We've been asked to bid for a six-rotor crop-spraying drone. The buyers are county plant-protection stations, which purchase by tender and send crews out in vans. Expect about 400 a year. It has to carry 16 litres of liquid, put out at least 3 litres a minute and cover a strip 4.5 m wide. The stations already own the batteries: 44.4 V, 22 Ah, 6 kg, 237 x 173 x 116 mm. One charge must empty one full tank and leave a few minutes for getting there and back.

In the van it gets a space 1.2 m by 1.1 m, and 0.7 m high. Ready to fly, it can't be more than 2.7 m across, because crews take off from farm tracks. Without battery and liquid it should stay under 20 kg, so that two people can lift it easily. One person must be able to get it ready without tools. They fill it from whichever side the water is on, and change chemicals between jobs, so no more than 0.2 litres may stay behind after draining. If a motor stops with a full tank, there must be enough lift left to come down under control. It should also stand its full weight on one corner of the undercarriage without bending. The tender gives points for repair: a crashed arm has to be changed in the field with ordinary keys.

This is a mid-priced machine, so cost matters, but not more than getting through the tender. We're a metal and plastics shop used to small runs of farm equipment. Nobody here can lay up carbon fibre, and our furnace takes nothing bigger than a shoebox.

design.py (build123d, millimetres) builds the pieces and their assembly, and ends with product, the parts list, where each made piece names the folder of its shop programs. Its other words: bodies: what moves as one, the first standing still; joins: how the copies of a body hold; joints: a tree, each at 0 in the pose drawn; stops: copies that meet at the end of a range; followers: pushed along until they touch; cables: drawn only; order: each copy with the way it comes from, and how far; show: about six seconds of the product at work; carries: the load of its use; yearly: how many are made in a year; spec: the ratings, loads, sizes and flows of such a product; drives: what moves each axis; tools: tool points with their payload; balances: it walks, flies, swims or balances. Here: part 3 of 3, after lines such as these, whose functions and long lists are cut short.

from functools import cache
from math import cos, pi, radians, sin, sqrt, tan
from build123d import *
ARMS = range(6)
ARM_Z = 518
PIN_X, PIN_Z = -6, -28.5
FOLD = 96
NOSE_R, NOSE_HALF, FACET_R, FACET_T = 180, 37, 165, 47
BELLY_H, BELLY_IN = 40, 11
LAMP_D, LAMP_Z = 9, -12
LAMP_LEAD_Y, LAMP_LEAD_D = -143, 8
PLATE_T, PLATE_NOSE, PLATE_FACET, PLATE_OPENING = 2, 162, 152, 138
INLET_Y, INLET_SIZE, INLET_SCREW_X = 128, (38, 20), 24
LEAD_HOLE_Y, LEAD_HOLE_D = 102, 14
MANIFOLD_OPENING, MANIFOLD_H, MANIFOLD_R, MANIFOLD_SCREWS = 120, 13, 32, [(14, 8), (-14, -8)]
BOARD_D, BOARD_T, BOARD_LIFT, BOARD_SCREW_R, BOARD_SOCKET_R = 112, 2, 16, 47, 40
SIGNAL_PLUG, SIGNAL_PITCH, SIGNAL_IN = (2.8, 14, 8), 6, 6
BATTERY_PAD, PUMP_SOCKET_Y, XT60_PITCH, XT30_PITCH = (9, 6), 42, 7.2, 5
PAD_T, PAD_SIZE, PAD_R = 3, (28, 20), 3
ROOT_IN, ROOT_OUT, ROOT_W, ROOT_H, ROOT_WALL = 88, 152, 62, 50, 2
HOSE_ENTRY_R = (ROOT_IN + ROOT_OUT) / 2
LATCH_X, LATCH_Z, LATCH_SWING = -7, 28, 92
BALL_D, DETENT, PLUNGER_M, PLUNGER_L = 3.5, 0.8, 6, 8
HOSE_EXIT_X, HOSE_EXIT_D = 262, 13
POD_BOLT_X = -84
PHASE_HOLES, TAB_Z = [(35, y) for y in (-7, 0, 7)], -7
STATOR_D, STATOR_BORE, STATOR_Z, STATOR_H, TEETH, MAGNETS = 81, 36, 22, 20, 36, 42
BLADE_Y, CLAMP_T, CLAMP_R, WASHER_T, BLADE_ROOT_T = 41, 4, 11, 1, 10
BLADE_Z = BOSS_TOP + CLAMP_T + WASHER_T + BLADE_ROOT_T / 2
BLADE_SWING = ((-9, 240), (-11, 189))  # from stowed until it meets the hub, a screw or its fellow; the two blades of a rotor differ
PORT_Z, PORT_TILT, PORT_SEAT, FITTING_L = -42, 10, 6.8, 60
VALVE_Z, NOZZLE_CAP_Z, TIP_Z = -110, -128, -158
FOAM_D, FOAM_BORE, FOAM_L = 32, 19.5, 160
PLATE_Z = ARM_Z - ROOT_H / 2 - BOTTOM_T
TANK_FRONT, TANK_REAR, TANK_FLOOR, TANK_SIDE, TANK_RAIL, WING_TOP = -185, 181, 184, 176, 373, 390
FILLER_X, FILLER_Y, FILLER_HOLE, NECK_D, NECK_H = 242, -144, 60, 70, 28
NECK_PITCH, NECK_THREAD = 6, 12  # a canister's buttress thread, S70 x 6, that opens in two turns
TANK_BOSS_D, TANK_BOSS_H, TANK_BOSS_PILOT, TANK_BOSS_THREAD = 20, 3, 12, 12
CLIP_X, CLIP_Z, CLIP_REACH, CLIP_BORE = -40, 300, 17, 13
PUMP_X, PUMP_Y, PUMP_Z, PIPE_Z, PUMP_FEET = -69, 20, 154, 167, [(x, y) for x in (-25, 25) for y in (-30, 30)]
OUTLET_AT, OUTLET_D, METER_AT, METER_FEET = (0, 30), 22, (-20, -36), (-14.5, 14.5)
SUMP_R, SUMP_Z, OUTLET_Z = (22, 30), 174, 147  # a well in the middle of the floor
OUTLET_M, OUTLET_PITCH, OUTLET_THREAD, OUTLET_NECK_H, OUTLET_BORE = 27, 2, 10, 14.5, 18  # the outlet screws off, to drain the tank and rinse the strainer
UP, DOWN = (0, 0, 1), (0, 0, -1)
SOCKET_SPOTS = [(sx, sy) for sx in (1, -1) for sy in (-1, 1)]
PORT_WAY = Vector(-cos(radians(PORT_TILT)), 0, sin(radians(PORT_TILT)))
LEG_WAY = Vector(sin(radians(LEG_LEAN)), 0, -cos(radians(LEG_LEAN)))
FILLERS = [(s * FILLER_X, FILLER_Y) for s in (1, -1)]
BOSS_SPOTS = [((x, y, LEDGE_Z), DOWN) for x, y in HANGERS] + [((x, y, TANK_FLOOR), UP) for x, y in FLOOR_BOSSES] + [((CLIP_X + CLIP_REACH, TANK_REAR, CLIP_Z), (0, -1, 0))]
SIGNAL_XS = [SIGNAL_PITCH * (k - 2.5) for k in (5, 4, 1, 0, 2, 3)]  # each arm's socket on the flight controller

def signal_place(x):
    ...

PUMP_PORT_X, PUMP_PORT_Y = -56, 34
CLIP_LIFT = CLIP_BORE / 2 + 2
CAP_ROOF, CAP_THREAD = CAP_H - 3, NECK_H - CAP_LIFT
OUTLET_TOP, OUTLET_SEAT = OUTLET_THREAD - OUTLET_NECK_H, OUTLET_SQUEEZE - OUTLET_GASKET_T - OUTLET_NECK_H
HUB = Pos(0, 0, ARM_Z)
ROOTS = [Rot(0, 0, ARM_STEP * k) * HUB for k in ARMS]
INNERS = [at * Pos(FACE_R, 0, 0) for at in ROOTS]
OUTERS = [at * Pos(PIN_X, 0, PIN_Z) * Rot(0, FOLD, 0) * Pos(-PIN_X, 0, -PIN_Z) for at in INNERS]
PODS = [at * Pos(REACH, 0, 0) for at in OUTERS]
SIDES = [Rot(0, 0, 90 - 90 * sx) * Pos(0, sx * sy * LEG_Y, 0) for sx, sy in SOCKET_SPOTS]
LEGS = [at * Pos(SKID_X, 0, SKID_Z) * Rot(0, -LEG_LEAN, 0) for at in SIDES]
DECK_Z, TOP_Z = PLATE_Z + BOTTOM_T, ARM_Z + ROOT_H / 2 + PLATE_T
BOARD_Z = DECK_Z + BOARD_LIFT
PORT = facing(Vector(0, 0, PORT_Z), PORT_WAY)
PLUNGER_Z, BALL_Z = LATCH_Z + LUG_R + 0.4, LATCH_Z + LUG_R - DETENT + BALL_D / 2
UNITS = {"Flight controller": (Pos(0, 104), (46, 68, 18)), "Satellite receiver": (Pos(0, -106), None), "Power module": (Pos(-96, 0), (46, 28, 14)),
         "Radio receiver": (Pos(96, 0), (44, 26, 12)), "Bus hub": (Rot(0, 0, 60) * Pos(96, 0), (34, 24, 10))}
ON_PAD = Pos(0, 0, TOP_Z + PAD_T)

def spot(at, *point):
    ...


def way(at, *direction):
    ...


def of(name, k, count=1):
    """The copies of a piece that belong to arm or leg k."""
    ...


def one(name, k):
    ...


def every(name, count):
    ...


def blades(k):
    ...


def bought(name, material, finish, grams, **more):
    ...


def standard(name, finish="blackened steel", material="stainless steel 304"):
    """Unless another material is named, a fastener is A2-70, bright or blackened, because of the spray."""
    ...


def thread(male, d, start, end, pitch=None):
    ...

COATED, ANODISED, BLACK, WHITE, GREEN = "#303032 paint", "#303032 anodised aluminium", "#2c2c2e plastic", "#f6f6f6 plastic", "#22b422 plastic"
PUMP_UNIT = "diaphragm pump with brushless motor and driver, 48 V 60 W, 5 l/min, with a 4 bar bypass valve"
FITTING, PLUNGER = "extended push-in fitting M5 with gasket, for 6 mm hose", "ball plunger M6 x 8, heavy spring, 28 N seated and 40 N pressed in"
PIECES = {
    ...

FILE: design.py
    "Spray tip": bought("flat fan spray tip 110-015", "acetal (POM)", GREEN, 2),
    "Hose fitting": bought(FITTING, "PBT", BLACK, 8, threads=[thread(True, 5, (0, 0, PORT_SEAT), (0, 0, PORT_SEAT - 4))]), "Hose collet": bought(FITTING, "acetal (POM)", "#2a5fb0 plastic", 1),
    "Hose grommet": bought("rubber grommet 13 x 10.4", "rubber EPDM", "black rubber", 0.3), "Lead grommet": bought("rubber grommet 14 x 11", "rubber EPDM", "black rubber", 0.5),
    "Arm grommet": bought("rubber grommet 14 x 11", "rubber EPDM", "black rubber", 0.5), "Plate grommet": bought("rubber grommet 14 x 11 for a 3 mm plate", "rubber EPDM", "black rubber", 0.5),
    "Pod grommet": bought("oval rubber grommet 24 x 13", "rubber EPDM", "black rubber", 0.8), "Lamp grommet": bought("rubber grommet 8 x 5", "rubber EPDM", "black rubber", 0.2),
    "Manifold": bought("push-in manifold, 8 mm to six 6 mm", "PBT", BLACK, 30, threads=[thread(False, 3, (x, y, 0), (x, y, -8)) for x, y in MANIFOLD_SCREWS]),
    "Signal plug": bought("keyed three-pin signal plug", "PA6", BLACK, 0.5),
    "Battery inlet": bought("anti-spark panel plug with 8 mm contacts, 60 V 150 A, 350 A in bursts", "PA6", "#e0b020 plastic", 45, threads=[thread(False, 3, (s * INLET_SCREW_X, 0, 0), (s * INLET_SCREW_X, 0, 7)) for s in (-1, 1)]),
    "Arm socket": bought("board socket XT60PW-F 60 A", "PA6", "#e0b020 plastic", 4), "Arm plug": bought("lead plug XT60-M 60 A", "PA6", "#e0b020 plastic", 4),
    "Small connector": bought("board socket XT30U-F 30 A with its plug", "PA6", "#e0b020 plastic", 2),
    "Flight controller": bought("flight controller with inertial sensors and barometer, 5 V 3 W", "aluminium", "aluminium", 85),
    "Satellite receiver": bought("satellite receiver with compass, on a plastic stalk, 5 V 1 W", "ABS", BLACK, 44), "Power module": bought("power module 60 V to 5 V 5 A, for surges to 100 V", "aluminium", COATED, 40),
    "Radio receiver": bought("radio receiver 2.4 GHz, 5 V 1 W", "ABS", BLACK, 18), "Bus hub": bought("CAN bus hub board in its case, 5 V 0.2 W", "ABS", BLACK, 14),
    "Status lamp": bought("status lamp module 5 V 0.2 W, 9 mm", "PC", "#101010 plastic", 3),
    "Pump": bought(PUMP_UNIT, "PA6", BLACK, 290), "Pump rotor": bought(PUMP_UNIT, "steel", "steel", 60),
    "Flow meter": bought("turbine flow meter 0.3 to 6 l/min, 5 V", "acetal (POM)", BLACK, 35),
    "Tank outlet": bought("screw-on tank outlet M27 x 2 with 50-mesh strainer and 8 mm swivel elbow", "HDPE", BLACK, 24, threads=[thread(False, OUTLET_M, (0, 0, OUTLET_TOP), (0, 0, -OUTLET_NECK_H), OUTLET_PITCH)]),
    "Outlet neck": bought("spin-weld neck M27 x 2", "HDPE", WHITE, 5, threads=[thread(True, OUTLET_M, (0, 0, OUTLET_TOP), (0, 0, -OUTLET_NECK_H), OUTLET_PITCH)]),
    "Outlet gasket": bought("flat rubber gasket 27.3 x 18 x 2", "rubber EPDM", "black rubber", 0.8),
    "Tank vent": bought("snap-in duckbill vent 8 mm", "silicone", WHITE, 1), "Cap gasket": bought("closed-cell EPDM foam gasket 70.5 x 56 x 3", "foam", "black rubber", 1),
    "Filler cap": bought("ribbed canister cap with buttress thread S70 x 6", "PP", WHITE, 28, threads=[thread(False, NECK_D, (0, 0, CAP_THREAD - NECK_THREAD), (0, 0, CAP_THREAD), NECK_PITCH)]),
    "Filler neck": bought("spin-weld filler neck with buttress thread S70 x 6", "HDPE", WHITE, 34, threads=[thread(True, NECK_D, (0, 0, NECK_H), (0, 0, NECK_H - NECK_THREAD), NECK_PITCH)]),
    "Tank boss": bought("spin-weld boss 20 mm with a blind brass M5 thread", "HDPE", WHITE, 5, threads=[thread(False, 5, (0, 0, TANK_BOSS_H), (0, 0, TANK_BOSS_H - TANK_BOSS_THREAD))]),
    "Hose clip": bought("nylon P-clip 13 mm for M5", "PA6", BLACK, 2),
    "Skid plug": bought("ribbed rubber tube plug 20 x 4", "rubber EPDM", "black rubber", 2),
    "Post insert": standard("INSERT M4x8", "brass", "brass"), "Clinch nut": standard("CLINCH M4", "stainless steel"), "Latch pin": standard("ISO2338 3x22", "stainless steel"),
    "Canopy screw": standard("ISO7380 M4x12"), "Shell screw": standard("ISO7380 M4x8"), "Board screw": standard("ISO7380 M3x10"), "Deck screw": standard("ISO7380 M3x10"), "Manifold screw": standard("ISO7380 M3x10"),
    "Lower root screw": standard("ISO7380 M4x10", "stainless steel"), "Upper root screw": standard("ISO7380 M4x10", "stainless steel"), "Pin screw": standard("ISO7380 M4x8", "stainless steel"),
    "Pinch screw": standard("ISO4762 M3x14"), "Cross bolt": standard("ISO4762 M3x45"), "Cross nut": standard("ISO10511 M3"),
    "Cover screw": standard("ISO7380 M3x16"), "Controller screw": standard("ISO7380 M3x6"), "Base screw": standard("ISO4762 M3x8"), "Shaft screw": standard("ISO7380 M5x10"),
    "Propeller screw": standard("ISO4762 M3x10"), "Blade bolt": standard("ISO7380 M6x30", material="bolt steel 10.9, black zinc flake"), "Blade nut": standard("ISO7040 M6"), "Stem screw": standard("TAPPING 2.9x9.5"),
    "Socket screw": standard("ISO4762 M4x10"), "Leg bolt": standard("ISO7380 M4x35"), "Leg nut": standard("ISO10511 M4"), "Bracket screw": standard("ISO4762 M4x14"),
    "Hanger screw": standard("ISO7380 M5x25", "stainless steel"), "Floor screw": standard("ISO7380 M5x10", "stainless steel"), "Clip screw": standard("ISO7380 M5x10", "stainless steel"),
}

BRACKET_NAMES = ["Left bracket-1", "Right bracket-1", "Right bracket-2", "Left bracket-2"]
BODIES, JOINTS, STOPS, FOLLOWERS, DRIVES = {"frame": []}, [], [], [], []
JOINS = [[post, "Canopy-1", "glue"] for post in every("Front post", 2) + every("Rear post", 2)]
JOINS += [[insert, post, "press"] for insert, post in zip(every("Post insert", 4), every("Front post", 2) + every("Rear post", 2))]  # knurled, and set in with heat
JOINS += [[nut, "Bottom plate-1", "press"] for nut in every("Clinch nut", 2)] + [[seal, "Canopy-1", "glue"] for seal in every("Seam seal", 6)]
JOINS += [["Status lamp-1", "Lower shell-1", "glue"], ["Tank vent-1", "Tank-1", "snap"]]
JOINS += [["Plate grommet-1", "Bottom plate-1", "snap"], ["Lead grommet-1", "Lower shell-1", "snap"], ["Lamp grommet-1", "Top plate-1", "snap"]]
JOINS += [[socket, "Power board-1", "solder"] for socket in every("Arm socket", 6) + every("Small connector", 2)]
JOINS += [[one(plug, k), socket, "press"] for k in ARMS for plug, socket in (("Arm plug", one("Arm socket", k)), ("Signal plug", "Flight controller-1"))]  # plugged in, and held by their sprung contacts
JOINS += [[one("Foam pad", i), other, "glue"] for i, unit in enumerate(UNITS) for other in ("Top plate-1", unit + "-1")]  # the pads are self-adhesive on both faces
JOINS += [[fitting, "Tank-1", "weld"] for fitting in every("Filler neck", 2) + every("Tank boss", len(BOSS_SPOTS)) + ["Outlet neck-1"]]  # spin welds, which also seal the holes
JOINS.append(["Outlet gasket-1", "Tank outlet-1", "press"])

for i, (x, y) in enumerate(FILLERS):
    BODIES[f"cap {i + 1}"] = [one("Filler cap", i), one("Cap gasket", i)]
    JOINS.append([one("Cap gasket", i), one("Filler cap", i), "press"])
    JOINTS.append({"name": f"cap {i + 1}", "type": "screw", "on": "frame", "moves": f"cap {i + 1}", "at": [x, y, WING_TOP], "axis": list(UP), "pitch": NECK_PITCH,
                   "range": [0, 360 * NECK_THREAD / NECK_PITCH], "comes_out": True, "holds_by": [one("Cap gasket", i), one("Filler neck", i)]})
for i, (sx, sy) in enumerate(SOCKET_SPOTS):  # the gear is TIG welded as one
    skid_name = one("Skid", sx < 0)
    JOINS += [[one("Leg", i), skid_name, "weld"], [one("Leg", i), one("Cross bar", sy > 0), "weld"], [one("Leg", i), one("Leg socket", i), "glue"], [BRACKET_NAMES[i], one("Leg", i), "clamp"],
              [one("Skid sleeve", i), skid_name, "press"], [one("Skid plug", i), skid_name, "press"]]
for k in ARMS:
    n, inner, pod_at = k + 1, INNERS[k], PODS[k]
    BODIES[f"latch {n}"] = [one("Latch", k), one("Plunger", k), one("Draw screw", k)]
    BODIES[f"ball {n}"] = [one("Plunger ball", k)]
    BODIES[f"arm {n}"] = ([one(name, k) for name in ("Outer hinge", "Outer tube", "Hose grommet", "Pod", "Pod grommet", "Pod cover", "Speed controller", "Motor base", "Stator", "Stator pin", "Lower bearing outer", "Upper bearing outer",
                                                    "Nozzle stem", "Hose fitting", "Hose collet", "Nozzle body", "Spray tip", "Nozzle cap")]
                          + of("Hinge bush", k, 2) + of("Pinch screw", k, 6)[2:] + of("Cross bolt", k, 3)[1:] + of("Cross nut", k, 3)[1:]
                          + of("Cover screw", k, 4) + of("Controller screw", k, 2) + of("Base screw", k, 4) + of("Stem screw", k, 2))
    BODIES[f"rotor {n}"] = ([one(name, k) for name in ("Motor bell", "Magnet ring", "Motor shaft", "Lower bearing inner", "Upper bearing inner", "Bearing spacer", "Propeller hub", "Propeller bar")]
                            + of("Retainer", k, 2) + of("Shaft screw", k, 2) + of("Propeller screw", k, 4) + of("Blade washer", k, 4)
                            + of("Pivot sleeve", k, 2) + of("Blade spring", k, 2) + of("Blade bolt", k, 2) + of("Blade nut", k, 2))
    across, up = way(inner, 0, -1, 0), way(pod_at, *UP)
    # The latch draws the raised arm tight, and takes about 10 N at its nose to lift; folded, the arm hangs by its weight next to its stop. The plunger's spring is inside the bought unit.
    JOINTS += [
        {"name": f"latch {n}", "type": "hinge", "on": "frame", "moves": f"latch {n}", "at": spot(inner, LATCH_X, 0, LATCH_Z), "axis": across, "range": [0, LATCH_SWING], "holds_by": [one("Plunger ball", k), one("Inner hinge", k)]},
        {"name": f"detent {n}", "type": "slide", "on": f"latch {n}", "moves": f"ball {n}", "at": spot(inner, LATCH_X, 0, BALL_Z), "axis": list(UP), "range": [0, DETENT + 0.2]},
        {"name": f"fold {n}", "type": "hinge", "on": "frame", "moves": f"arm {n}", "at": spot(inner, PIN_X, 0, PIN_Z), "axis": across, "range": [0, FOLD], "after": {f"latch {n}": LATCH_SWING},
         "holds_by": [one("Draw screw", k), one("Outer hinge", k)]},
        {"name": f"rotor {n}", "type": "hinge", "on": f"arm {n}", "moves": f"rotor {n}", "at": spot(pod_at, 0, 0, STATOR_Z), "axis": up, "after": {f"latch {n}": LATCH_SWING, f"fold {n}": FOLD}}]
    for i, (side, y) in enumerate((("a", -BLADE_Y), ("b", BLADE_Y))):
        BODIES[f"blade {n}{side}"] = [blades(k)[i]]
        JOINTS.append({"name": f"blade {n}{side}", "type": "hinge", "on": f"rotor {n}", "moves": f"blade {n}{side}", "at": spot(pod_at, 0, y, BLADE_Z), "axis": way(pod_at, 0, 0, -y / BLADE_Y), "range": list(BLADE_SWING[(i + k) % 2]),
                       "after": {f"latch {n}": LATCH_SWING, f"fold {n}": FOLD}, "holds_by": [of("Blade washer", k, 4)[i], blades(k)[i]]})
    STOPS += [{"joint": f"fold {n}", "at": at, "between": [one("Outer hinge", k), one("Inner hinge", k)]} for at in (0, FOLD)]
    STOPS += [{"joint": f"latch {n}", "at": at, "between": [one("Latch", k), one("Inner hinge", k)]} for at in (0, LATCH_SWING)]
    FOLLOWERS.append({"joint": f"detent {n}", "between": [one("Plunger ball", k), one("Inner hinge", k)], "toward": -1})
    DRIVES.append({"joint": f"rotor {n}", "by": [one("Stator", k), one("Magnet ring", k)], "rated": 2.2, "peak": 5, "speed": 4100 * 6, "brake": False})  # under load, on a full pack
    JOINS += [[spacer, one("Inner arm", k), "glue"] for spacer in of("Root spacer", k, 6)] + [[bush, one("Outer hinge", k), "press"] for bush in of("Hinge bush", k, 2)]
    JOINS += [[one(a, k), one(b, k), how] for a, b, how in (
        ("Arm collar", "Inner arm", "press"), ("Arm grommet", "Inner arm", "snap"), ("Inner hinge", "Inner arm", "clamp"), ("Latch pin", "Inner hinge", "press"), ("Outer hinge", "Outer tube", "clamp"), ("Pod", "Outer tube", "clamp"),
        ("Hose grommet", "Outer tube", "snap"), ("Pod grommet", "Pod", "snap"), ("Stator", "Motor base", "glue"), ("Stator pin", "Motor base", "press"), ("Lower bearing outer", "Motor base", "press"),
        ("Lower bearing inner", "Motor shaft", "press"), ("Upper bearing inner", "Motor shaft", "press"), ("Motor shaft", "Motor bell", "press"), ("Magnet ring", "Motor bell", "glue"))]
BODIES["pump rotor"] = ["Pump rotor-1"]
JOINTS.append({"name": "pump", "type": "hinge", "on": "frame", "moves": "pump rotor", "at": [PUMP_X, PUMP_Y, PUMP_Z], "axis": [1, 0, 0]})
DRIVES.append({"joint": "pump", "by": ["Pump-1", "Pump rotor-1"], "rated": 0.15, "peak": 0.3, "speed": 3000 * 6, "brake": False})


# ---- Order of assembly
WORLD = Location()


def put(copies, direction=None, travel=40, at=WORLD, **more):
    step = {"put": [copies] if isinstance(copies, str) else copies, **more}
    return {**step, "from": way(at, *direction), "travel": travel} if direction else step


def group(name, *steps):
    return {"group": name, "steps": list(steps)}


def inner_arm_steps(k):
    at, out, side = ROOTS[k], (1, 0, 0), (0, 1, 0)
    return group(f"inner arm {k + 1}", put(one("Inner arm", k)), put(of("Root spacer", k, 6), UP, 55), put(one("Arm grommet", k), DOWN, 8), put(one("Arm collar", k), out, 260, at),
                 put(one("Inner hinge", k), out, 55, at), put(of("Cross bolt", k, 3)[0], UP, 50), put(of("Cross nut", k, 3)[0], DOWN, 10), put(of("Pinch screw", k, 6)[:2], UP, 20),
                 put(one("Latch", k), UP, 20), put(one("Latch pin", k), side, 30, at), put([one("Plunger", k), one("Plunger ball", k)], UP, 15), put(one("Draw screw", k), out, 10, at))


def outer_arm_steps(k):
    at, n, back = PODS[k], k + 1, (-1, 0, 0)
    up, down = (lambda copies, travel=40: put(copies, UP, travel, at)), (lambda copies, travel=40: put(copies, DOWN, travel, at))
    return [
        # The bell is balanced with its magnets, and the blades are weighed and paired to 0.1 g; the steps leave it out
        group(f"bell {n}", put(one("Motor bell", k)), down(one("Motor shaft", k)), down(one("Magnet ring", k), 45)),
        group(f"motor {n}", put(one("Motor base", k)), down([one("Upper bearing outer", k), one("Upper bearing inner", k)]), down(one("Bearing spacer", k)), down([one("Lower bearing outer", k), one("Lower bearing inner", k)]),
              up(one("Stator pin", k)), up(one("Stator", k)), up(f"@bell {n}", 50), down(of("Retainer", k, 2)[0], 10), down(of("Shaft screw", k, 2)[0], 15)),
        group(f"propeller {n}", put(one("Propeller bar", k)), up(of("Blade bolt", k, 2), 35), down(of("Pivot sleeve", k, 2), 30), down(of("Blade spring", k, 2), 30), down(of("Blade washer", k, 4)[2:], 30),
              down(blades(k), 30), down(of("Blade washer", k, 4)[:2], 20), down(one("Propeller hub", k), 20), down(of("Blade nut", k, 2), 12)),
        # The controller's plugs go out through the pod's window and down the tube, and its phase tabs are soldered and sealed with silicone, before the cover goes on.
        group(f"outer arm {n}", put(one("Pod", k)), put(one("Pod grommet", k), back, 65, at), up(f"@motor {n}", 20), down(of("Base screw", k, 4)), down(one("Speed controller", k)), down(of("Controller screw", k, 2)),
              put(one("Outer tube", k), back, 60, at), down(one("Hose grommet", k), 8), put(one("Outer hinge", k), back, 60, at),
              up(of("Cross bolt", k, 3)[1:], 50), down(of("Cross nut", k, 3)[1:], 10), up(of("Pinch screw", k, 6)[2:], 20),
              down(one("Pod cover", k), 20), down(of("Cover screw", k, 4), 25), down(one("Nozzle stem", k), 10), down(of("Stem screw", k, 2), 12),
              put([one("Hose fitting", k), one("Hose collet", k)], PORT_WAY, 12, at), down(one("Nozzle body", k), 12), down(one("Spray tip", k), 10), down(one("Nozzle cap", k), 35),
              *[put(bush, (0, s, 0), 10, at) for bush, s in zip(of("Hinge bush", k, 2), (-1, 1))])]


def hang_arm_steps(k):
    """Leads and hose are fed through the inner arm as the outer one is pinned on, and are plugged in at the hub."""
    at = INNERS[k]
    return [put(f"@outer arm {k + 1}", (0.7, 0, -0.7), 30, at), put(one("Hinge pin", k), (0, 1, 0), 50, at), *[put(screw_name, (0, s, 0), 12, at) for screw_name, s in zip(of("Pin screw", k, 2), (-1, 1))],
            put(one("Arm plug", k), path=[way(at, *move) for move in ((8, 0, 0), (0, 0, 14), (-25, 0, 0), (0, 0, 70))]), put(one("Signal plug", k), (0, -1, 0), 8)]


def propeller_steps(k):
    return [put(f"@propeller {k + 1}", UP, 20, PODS[k]), put(of("Retainer", k, 2)[1], (1, 0, 0), 30, PODS[k]), put(of("Propeller screw", k, 4) + of("Shaft screw", k, 2)[1:], UP, 30, PODS[k])]


def leg_top_steps(i):
    """The bracket slides down its leg, and swings in over the tank's ledge."""
    at, (sx, sy) = LEGS[i], SOCKET_SPOTS[i]
    return [put(BRACKET_NAMES[i], UP, 220, at, turn={"at": spot(at, 0, 0, 0), "axis": way(at, *UP), "angle": 60 * sx * sy}),
            put(one("Strap anchor", i), path=[[0, 0, 3], [0, -30 * sy, 0], [0, 0, 90]]), put(one("Hanger screw", i), UP, 30), put(one("Bracket screw", i), (0, sy, 0), 20),
            put(one("Leg socket", i), UP, 45, at), put(one("Leg bolt", i), (0, sy, 0), 40), put(one("Leg nut", i), (0, -sy, 0), 12)]


ORDER = [
    group("right frame", put("Skid-1"), put(["Leg-1", "Leg-2"], -LEG_WAY, 20)),
    group("left frame", put("Skid-2"), put(["Leg-3", "Leg-4"], -LEG_WAY, 20, SIDES[2])),
    group("gear", put("@right frame"), put(every("Cross bar", 2), (-1, 0, 0), 20), put("@left frame", (-1, 0, 0), 20),
          *[put(one(name, i), (0, sy, 0), travel) for i, (_, sy) in enumerate(SOCKET_SPOTS) for name, travel in (("Skid sleeve", FOAM_L + 5), ("Skid plug", 15))]),
    *[inner_arm_steps(k) for k in ARMS],
    group("board", put("Power board-1"), put(every("Arm socket", 6) + every("Small connector", 2), UP, 15)),
    group("canopy", put("Canopy-1"), put(every("Front post", 2) + every("Rear post", 2), DOWN, 100), put(every("Post insert", 4), DOWN, 12), put(every("Seam seal", 6), DOWN, 15)),
    group("hub", put("Bottom plate-1"), put(every("Clinch nut", 2), UP, 10), put("Plate grommet-1", DOWN, 10), put("Battery inlet-1", UP, 30), put(every("Deck screw", 2), DOWN, 12),
          put("Manifold-1", DOWN, 20), put(every("Manifold screw", 2), UP, 12), put(every("Board spacer", 4), UP, 20), put(every("Board screw", 8)[:4], DOWN, 12), put("@board", UP, 20), put(every("Board screw", 8)[4:], UP, 12),
          *[step for k in ARMS for step in (put(f"@inner arm {k + 1}", UP, 60), put(of("Lower root screw", k, 6), DOWN, 14))],
          put("Top plate-1", UP, 20), put(every("Upper root screw", 6 * len(ARMS)) + ["Lamp grommet-1"], UP, 14), put("Lower shell-1", DOWN, 50), put(every("Shell screw", 2), DOWN, 25),
          put("Status lamp-1", (0, -1, 0), 20), put("Lead grommet-1", DOWN, 10)),
    *[group(f"cap {i + 1}", put(one("Filler cap", i)), put(one("Cap gasket", i), DOWN, 30)) for i in range(2)],
    group("outlet", put("Tank outlet-1"), put("Outlet gasket-1", UP, 35)),
    group("tank", put("Tank-1"), put(every("Filler neck", 2) + ["Tank vent-1"] + every("Tank boss", 4), UP, 20), put(every("Tank boss", 10)[4:] + ["Outlet neck-1"], DOWN, 35),
          put("Tank boss-11", (0, 1, 0), 15), put("@cap 1", UP, 30), put("@cap 2", UP, 30)),
    *[step for k in ARMS for step in outer_arm_steps(k)],
    put("@gear"), put("@tank", path=[[0, 0, 5], [0, -420, 0]]),  # the tank stands on a block until its brackets are tight
    *[step for i in range(4) for step in leg_top_steps(i)],
    put("@hub", UP, 40), put(every("Socket screw", 12), UP, 70), put(every("Foam pad", 5), UP, 10), put([unit + "-1" for unit in UNITS], UP, 20),
    put("@outlet", DOWN, 35), put(["Pump-1", "Pump rotor-1"], DOWN, 200), put("Flow meter-1", DOWN, 200), put(every("Floor screw", 6), DOWN, 200), put("Hose clip-1", (0, 1, 0), 30), put("Clip screw-1", (0, 1, 0), 30),
    *[step for k in ARMS for step in hang_arm_steps(k)],
    put("@canopy", UP, 100), put(every("Canopy screw", 4), DOWN, 30),
    *[step for k in ARMS for step in propeller_steps(k)],
]


# ---- Cables and hoses
# The 12-cell 22 Ah battery, 237 x 173 x 116 with its own protection and thermistor, slides in from the front, drops into the tank's tray, and plugs into the inlet just behind it.
#   Two straps over it hook into the four anchors. It comes off with them for transport, and so counts as payload
# Rail 44.4 V (50.4 V full), 100 A in loaded hover, 350 A for seconds at full thrust: battery inlet, two 8 AWG leads tied side by side, power board. A diode clamps its surges under 83 V.
#   Each motor, 17 A in hover and 58 A at most: its speed controller (80 A, with a current limit) by an XT60 plug and two sleeved 12 AWG leads, then three phase leads on its solder tabs. No brake and no encoder.
#   Pump, 1.5 A, with its own driver: a 4 A fuse, the rear XT30 and two leads. Power module, 0.7 A: a 2 A fuse, the front XT30 and two leads.
# Rail 5 V, 5 A: power module to flight controller, which feeds the bus hub, both receivers, the lamp and the flow meter by their multi-core leads. The compass reports through the bus hub.
# Signals: a plugged twin lead from the flight controller to each speed controller, and one to the pump. The pilot disarms by radio; there is no stop button.
# Liquid, 3 bar: tank outlet, flow meter, pump, 8 mm feed to the manifold, and a 6 mm hose through each arm to its nozzle.
SLEEVED, RED, HOSE = "black rubber", "#b01818 rubber", "#3a3d40 rubber"
X, Y, BACK, FRONT = (1, 0, 0), (0, 1, 0), (-1, 0, 0), (0, -1, 0)


def on(body, at, *stations):
    return [[body, spot(at, *point), way(at, *Vector(heading).normalized())] for point, heading in stations]


def cable(d, finish, *runs):
    return {"d": d, "finish": finish, "through": [station for run in runs for station in run]}


def along_arm(k, y, z):
    """A bow in the flare, then across the hinge. Nothing is tied down, so that what the fold draws out slides back into the bow and the outer tube as the arm is raised."""
    return (on("frame", ROOTS[k], ((150, y, z), X), ((212, 2.4 * y, z), X)) + on("frame", INNERS[k], ((-150, y, z), X), ((-45, y, z), X), ((-5, y, z), X))
            + on(f"arm {k + 1}", OUTERS[k], ((5, y, z), X), ((60, y, z), X)))


CABLES = []
BOARD_TOP, UNIT_Z, MANIFOLD_Z = BOARD_Z + BOARD_T - ARM_Z, TOP_Z + PAD_T + 7 - ARM_Z, PLATE_Z - MANIFOLD_H / 2 - ARM_Z
CONTROLLER, RECEIVER, BUS_HUB = [ON_PAD * UNITS[name][0] for name in ("Flight controller", "Satellite receiver", "Bus hub")]
for k in ARMS:
    arm, root, pod_at = f"arm {k + 1}", ROOTS[k], PODS[k]
    for s in (1, -1):
        CABLES.append(cable(4.2, SLEEVED, on("frame", root, ((BOARD_SOCKET_R + 26, 3.6 * s, BOARD_TOP + 4.1), X)), along_arm(k, 7, 2.6 * s),
                            on(arm, pod_at, ((-130, 7, 2.6 * s), X), ((POD_BOLT_X, 7, 2.6 * s), X), ((-52, 5.2 - 2.2 * s, 1), X), ((-26, 5.2 - 2.2 * s, 1), X))))
    CABLES.append(cable(2.4, SLEEVED, on("frame", CONTROLLER * signal_place(SIGNAL_XS[k]), ((0, -SIGNAL_PLUG[1], 0), FRONT)), on("frame", root, ((33, -2, 24), DOWN), ((62, -6, 8), X)), along_arm(k, -6, 5),
                        on(arm, pod_at, ((-130, -6, 5), X), ((POD_BOLT_X, -6, 5), X), ((-52, -5, 2), X), ((-26, -5, 2), X))))
    CABLES += [cable(2.5, SLEEVED, on(arm, pod_at, ((x, y, TAB_Z), UP), ((x, y, STATOR_Z - 3.5), UP))) for x, y in PHASE_HOLES]
    CABLES.append(cable(6, HOSE, on("frame", root, ((MANIFOLD_R, 0, MANIFOLD_Z), X), ((HOSE_ENTRY_R - 18, 0, MANIFOLD_Z), X), ((HOSE_ENTRY_R, 0, 1.3 - ROOT_H / 2), (0.53, 0, 0.85))), along_arm(k, -6.5, -3),
                        on(arm, OUTERS[k], ((HOSE_EXIT_X - 90, 0, 2), X), ((HOSE_EXIT_X - 28, 0, 2), X), ((HOSE_EXIT_X, 0, -16.4), (0.45, 0, -0.9)), ((HOSE_EXIT_X + 24, 0, -30.5), X)),
                        on(arm, pod_at, (Vector(0, 0, PORT_Z) + PORT_WAY * FITTING_L, -PORT_WAY))))
LEAD_TOP, CLIP_Y = BOARD_TOP + 13, TANK_REAR + TANK_BOSS_H + CLIP_LIFT


def to_tank_floor(x, y):
    """From inside the hub, down through the grommets behind the battery, aside from its plug, through the clip behind the tank and forward under its floor."""
    in_clip = (CLIP_X + 3.2 + 0.7 * y, CLIP_Y + 1.3 * x)
    return on("frame", HUB, ((x, LEAD_HOLE_Y + y, -15), DOWN), ((x, LEAD_HOLE_Y + y, -BELLY_H - 1), DOWN)) + on("frame", WORLD, (
        (x - 29, 126 + y, 440 + y), (-0.3, 0.8, -0.4)), ((*in_clip, 380), DOWN), ((*in_clip, CLIP_Z + 10), DOWN), ((*in_clip, 240), DOWN), ((x - 30, 125, 170 + y), FRONT))


def to_pump(x, z):
    return on("frame", WORLD, ((PUMP_X + x, PUMP_Y + 42, PUMP_Z + z), FRONT), ((PUMP_X + x, PUMP_Y + sqrt(22**2 - z**2), PUMP_Z + z), FRONT))


def from_controller(x):
    return on("frame", CONTROLLER, ((x, -34, 2.5), FRONT)) + on("frame", HUB, ((1.3 * x, 56, 22), DOWN), ((x, 72, 8), Y))


for s, finish in ((1, RED), (-1, SLEEVED)):
    x, y = s * BATTERY_PAD[0], BATTERY_PAD[1]
    CABLES += [cable(6.4, finish, on("frame", HUB, ((x, INLET_Y, DECK_Z + 10 - ARM_Z), UP), ((3.3 * s, INLET_Y - 34, 19), FRONT), ((3.3 * s, y + 28, 19), FRONT), ((x, y, BOARD_TOP), DOWN))),
               cable(2.2, finish, on("frame", HUB, ((2.5 * s, -PUMP_SOCKET_Y, LEAD_TOP), UP), ((-30, 3 * s - 14, UNIT_Z), (-1, 0.6, 0)), ((-73, 3 * s, UNIT_Z), BACK))),
               cable(2.2, finish, on("frame", HUB, ((2.5 * s, PUMP_SOCKET_Y, LEAD_TOP), UP), ((2.5 * s, PUMP_SOCKET_Y + 8, LEAD_TOP + 8), Y), ((2.5 * s, 80, 7), Y)), to_tank_floor(2.5 * s, -1.5), to_pump(14 + 2.5 * s, 14))]
FEED_RUN = -BELLY_H - 5  # the feed hose lies under the lower shell, 15 over the battery
CABLES += [
    cable(2.2, SLEEVED, from_controller(-12), to_tank_floor(-1.5, 2), to_pump(8, 17)),
    cable(2.2, SLEEVED, from_controller(12), to_tank_floor(1.5, 2), on("frame", WORLD, ((36, 60, PIPE_Z + 7), FRONT), ((36, -4, PIPE_Z + 9), FRONT), ((METER_AT[0] + 9, METER_AT[1], PIPE_Z + 9.5), BACK))),
    cable(3.5, SLEEVED, on("frame", HUB, ((-96, 14, UNIT_Z), Y), ((-76, 80, UNIT_Z), (1, 1, 0))), on("frame", CONTROLLER, ((-23, -4, 7), X))),
    cable(3, SLEEVED, on("frame", CONTROLLER, ((23, 20, 5), X)), on("frame", BUS_HUB, ((17, 0, 5), BACK))),
    cable(3, SLEEVED, on("frame", CONTROLLER, ((23, -28, 14), X)), on("frame", HUB, ((44, 52, UNIT_Z + 7), FRONT), ((48, 22, UNIT_Z), FRONT), ((74, 0, UNIT_Z - 1), X))),
    cable(3, SLEEVED, on("frame", BUS_HUB, ((-17, 0, 5), BACK)), on("frame", HUB, ((24, 10, UNIT_Z + 3), FRONT)), on("frame", RECEIVER, ((0, 5, 6), FRONT))),
    cable(3, SLEEVED, on("frame", CONTROLLER, ((0, -34, 15), FRONT)), on("frame", HUB, ((0, 0, UNIT_Z + 10), FRONT)), on("frame", RECEIVER, ((0, 5, 11), FRONT))),
    cable(2, SLEEVED, on("frame", CONTROLLER, ((-12, -34, 15), FRONT)), on("frame", HUB, ((-16, 0, UNIT_Z + 10), FRONT), ((-28, -112, UNIT_Z), FRONT), ((-9, LAMP_LEAD_Y + 4, UNIT_Z), (1, -0.5, 0)),
                                                                            ((0, LAMP_LEAD_Y, ROOT_H / 2 + PLATE_T + 1), DOWN), ((0, -141, 0), DOWN), ((0, 16.8 - FACET_R, LAMP_Z), FRONT))),
    cable(8, HOSE, on("frame", WORLD, ((OUTLET_AT[0] + 22, OUTLET_AT[1], OUTLET_Z), X), ((55, -3, (OUTLET_Z + PIPE_Z) / 2), (0, -1, 0.25)), ((22, METER_AT[1], PIPE_Z), BACK), ((METER_AT[0] + 26, METER_AT[1], PIPE_Z), BACK))),
    cable(8, HOSE, on("frame", WORLD, ((METER_AT[0] - 26, METER_AT[1], PIPE_Z), BACK), ((PUMP_X + PUMP_PORT_X + 25, METER_AT[1] - 3, PIPE_Z), BACK), ((PUMP_X + PUMP_PORT_X, PUMP_Y - PUMP_PORT_Y, PIPE_Z), Y))),
    cable(8, HOSE, on("frame", WORLD, ((PUMP_X + PUMP_PORT_X, PUMP_Y + PUMP_PORT_Y, PIPE_Z), Y), ((-80, 135, PIPE_Z), (0.3, 1, 0)), *[((CLIP_X - 2.4, CLIP_Y, z), UP) for z in (240, CLIP_Z + 10, 410)]),
          on("frame", HUB, ((CLIP_X, 130, FEED_RUN), FRONT), ((0, 2 * MANIFOLD_R, FEED_RUN), FRONT), ((0, 1.5 * MANIFOLD_R, (FEED_RUN + MANIFOLD_Z) / 2), (0, -1, 0.82)), ((0, MANIFOLD_R, MANIFOLD_Z), FRONT))),
]

SHOW = [{"move": {f"latch {k + 1}": LATCH_SWING for k in ARMS}, "seconds": 0.6}, {"move": {f"fold {k + 1}": FOLD for k in ARMS}, "seconds": 1.6},
        {"move": {f"latch {k + 1}": 0 for k in ARMS}, "seconds": 0.5}, {"move": {f"blade {k + 1}{side}": 90 for k in ARMS for side in "ab"}, "seconds": 1},
        {"move": {"pump": 1440, **{f"rotor {k + 1}": 1440 * (-1) ** k for k in ARMS}}, "seconds": 2.8, "steady": True}]

product = {
    "name": "Six-rotor 16 litre crop spraying drone",
    "yearly": 400,
    "pieces": PIECES,
    "bodies": BODIES,
    "joins": JOINS,
    "joints": JOINTS,
    "stops": STOPS,
    "followers": FOLLOWERS,
    "drives": DRIVES,
    "balances": True,
    "tools": [{"on": "Tank-1", "at": [0, 0, 280], "payload_kg": 22}],  # 16 kg of liquid and the 6 kg battery
    "carries": [{"on": ["Tank-1"], "newtons": 216}],
    "cables": CABLES,
    "order": ORDER,
    "show": SHOW,
    "spec": {"grams": 15500, "volts": 44.4, "watts": 4500,  # in loaded hover
             "flows": [{"of": "water", "bar": 3, "in": spot(PODS[0] * PORT, 0, 0, FITTING_L - 2), "out": spot(PODS[0], 0, 0, TIP_Z + 3.2), "bore": 1}]},
}
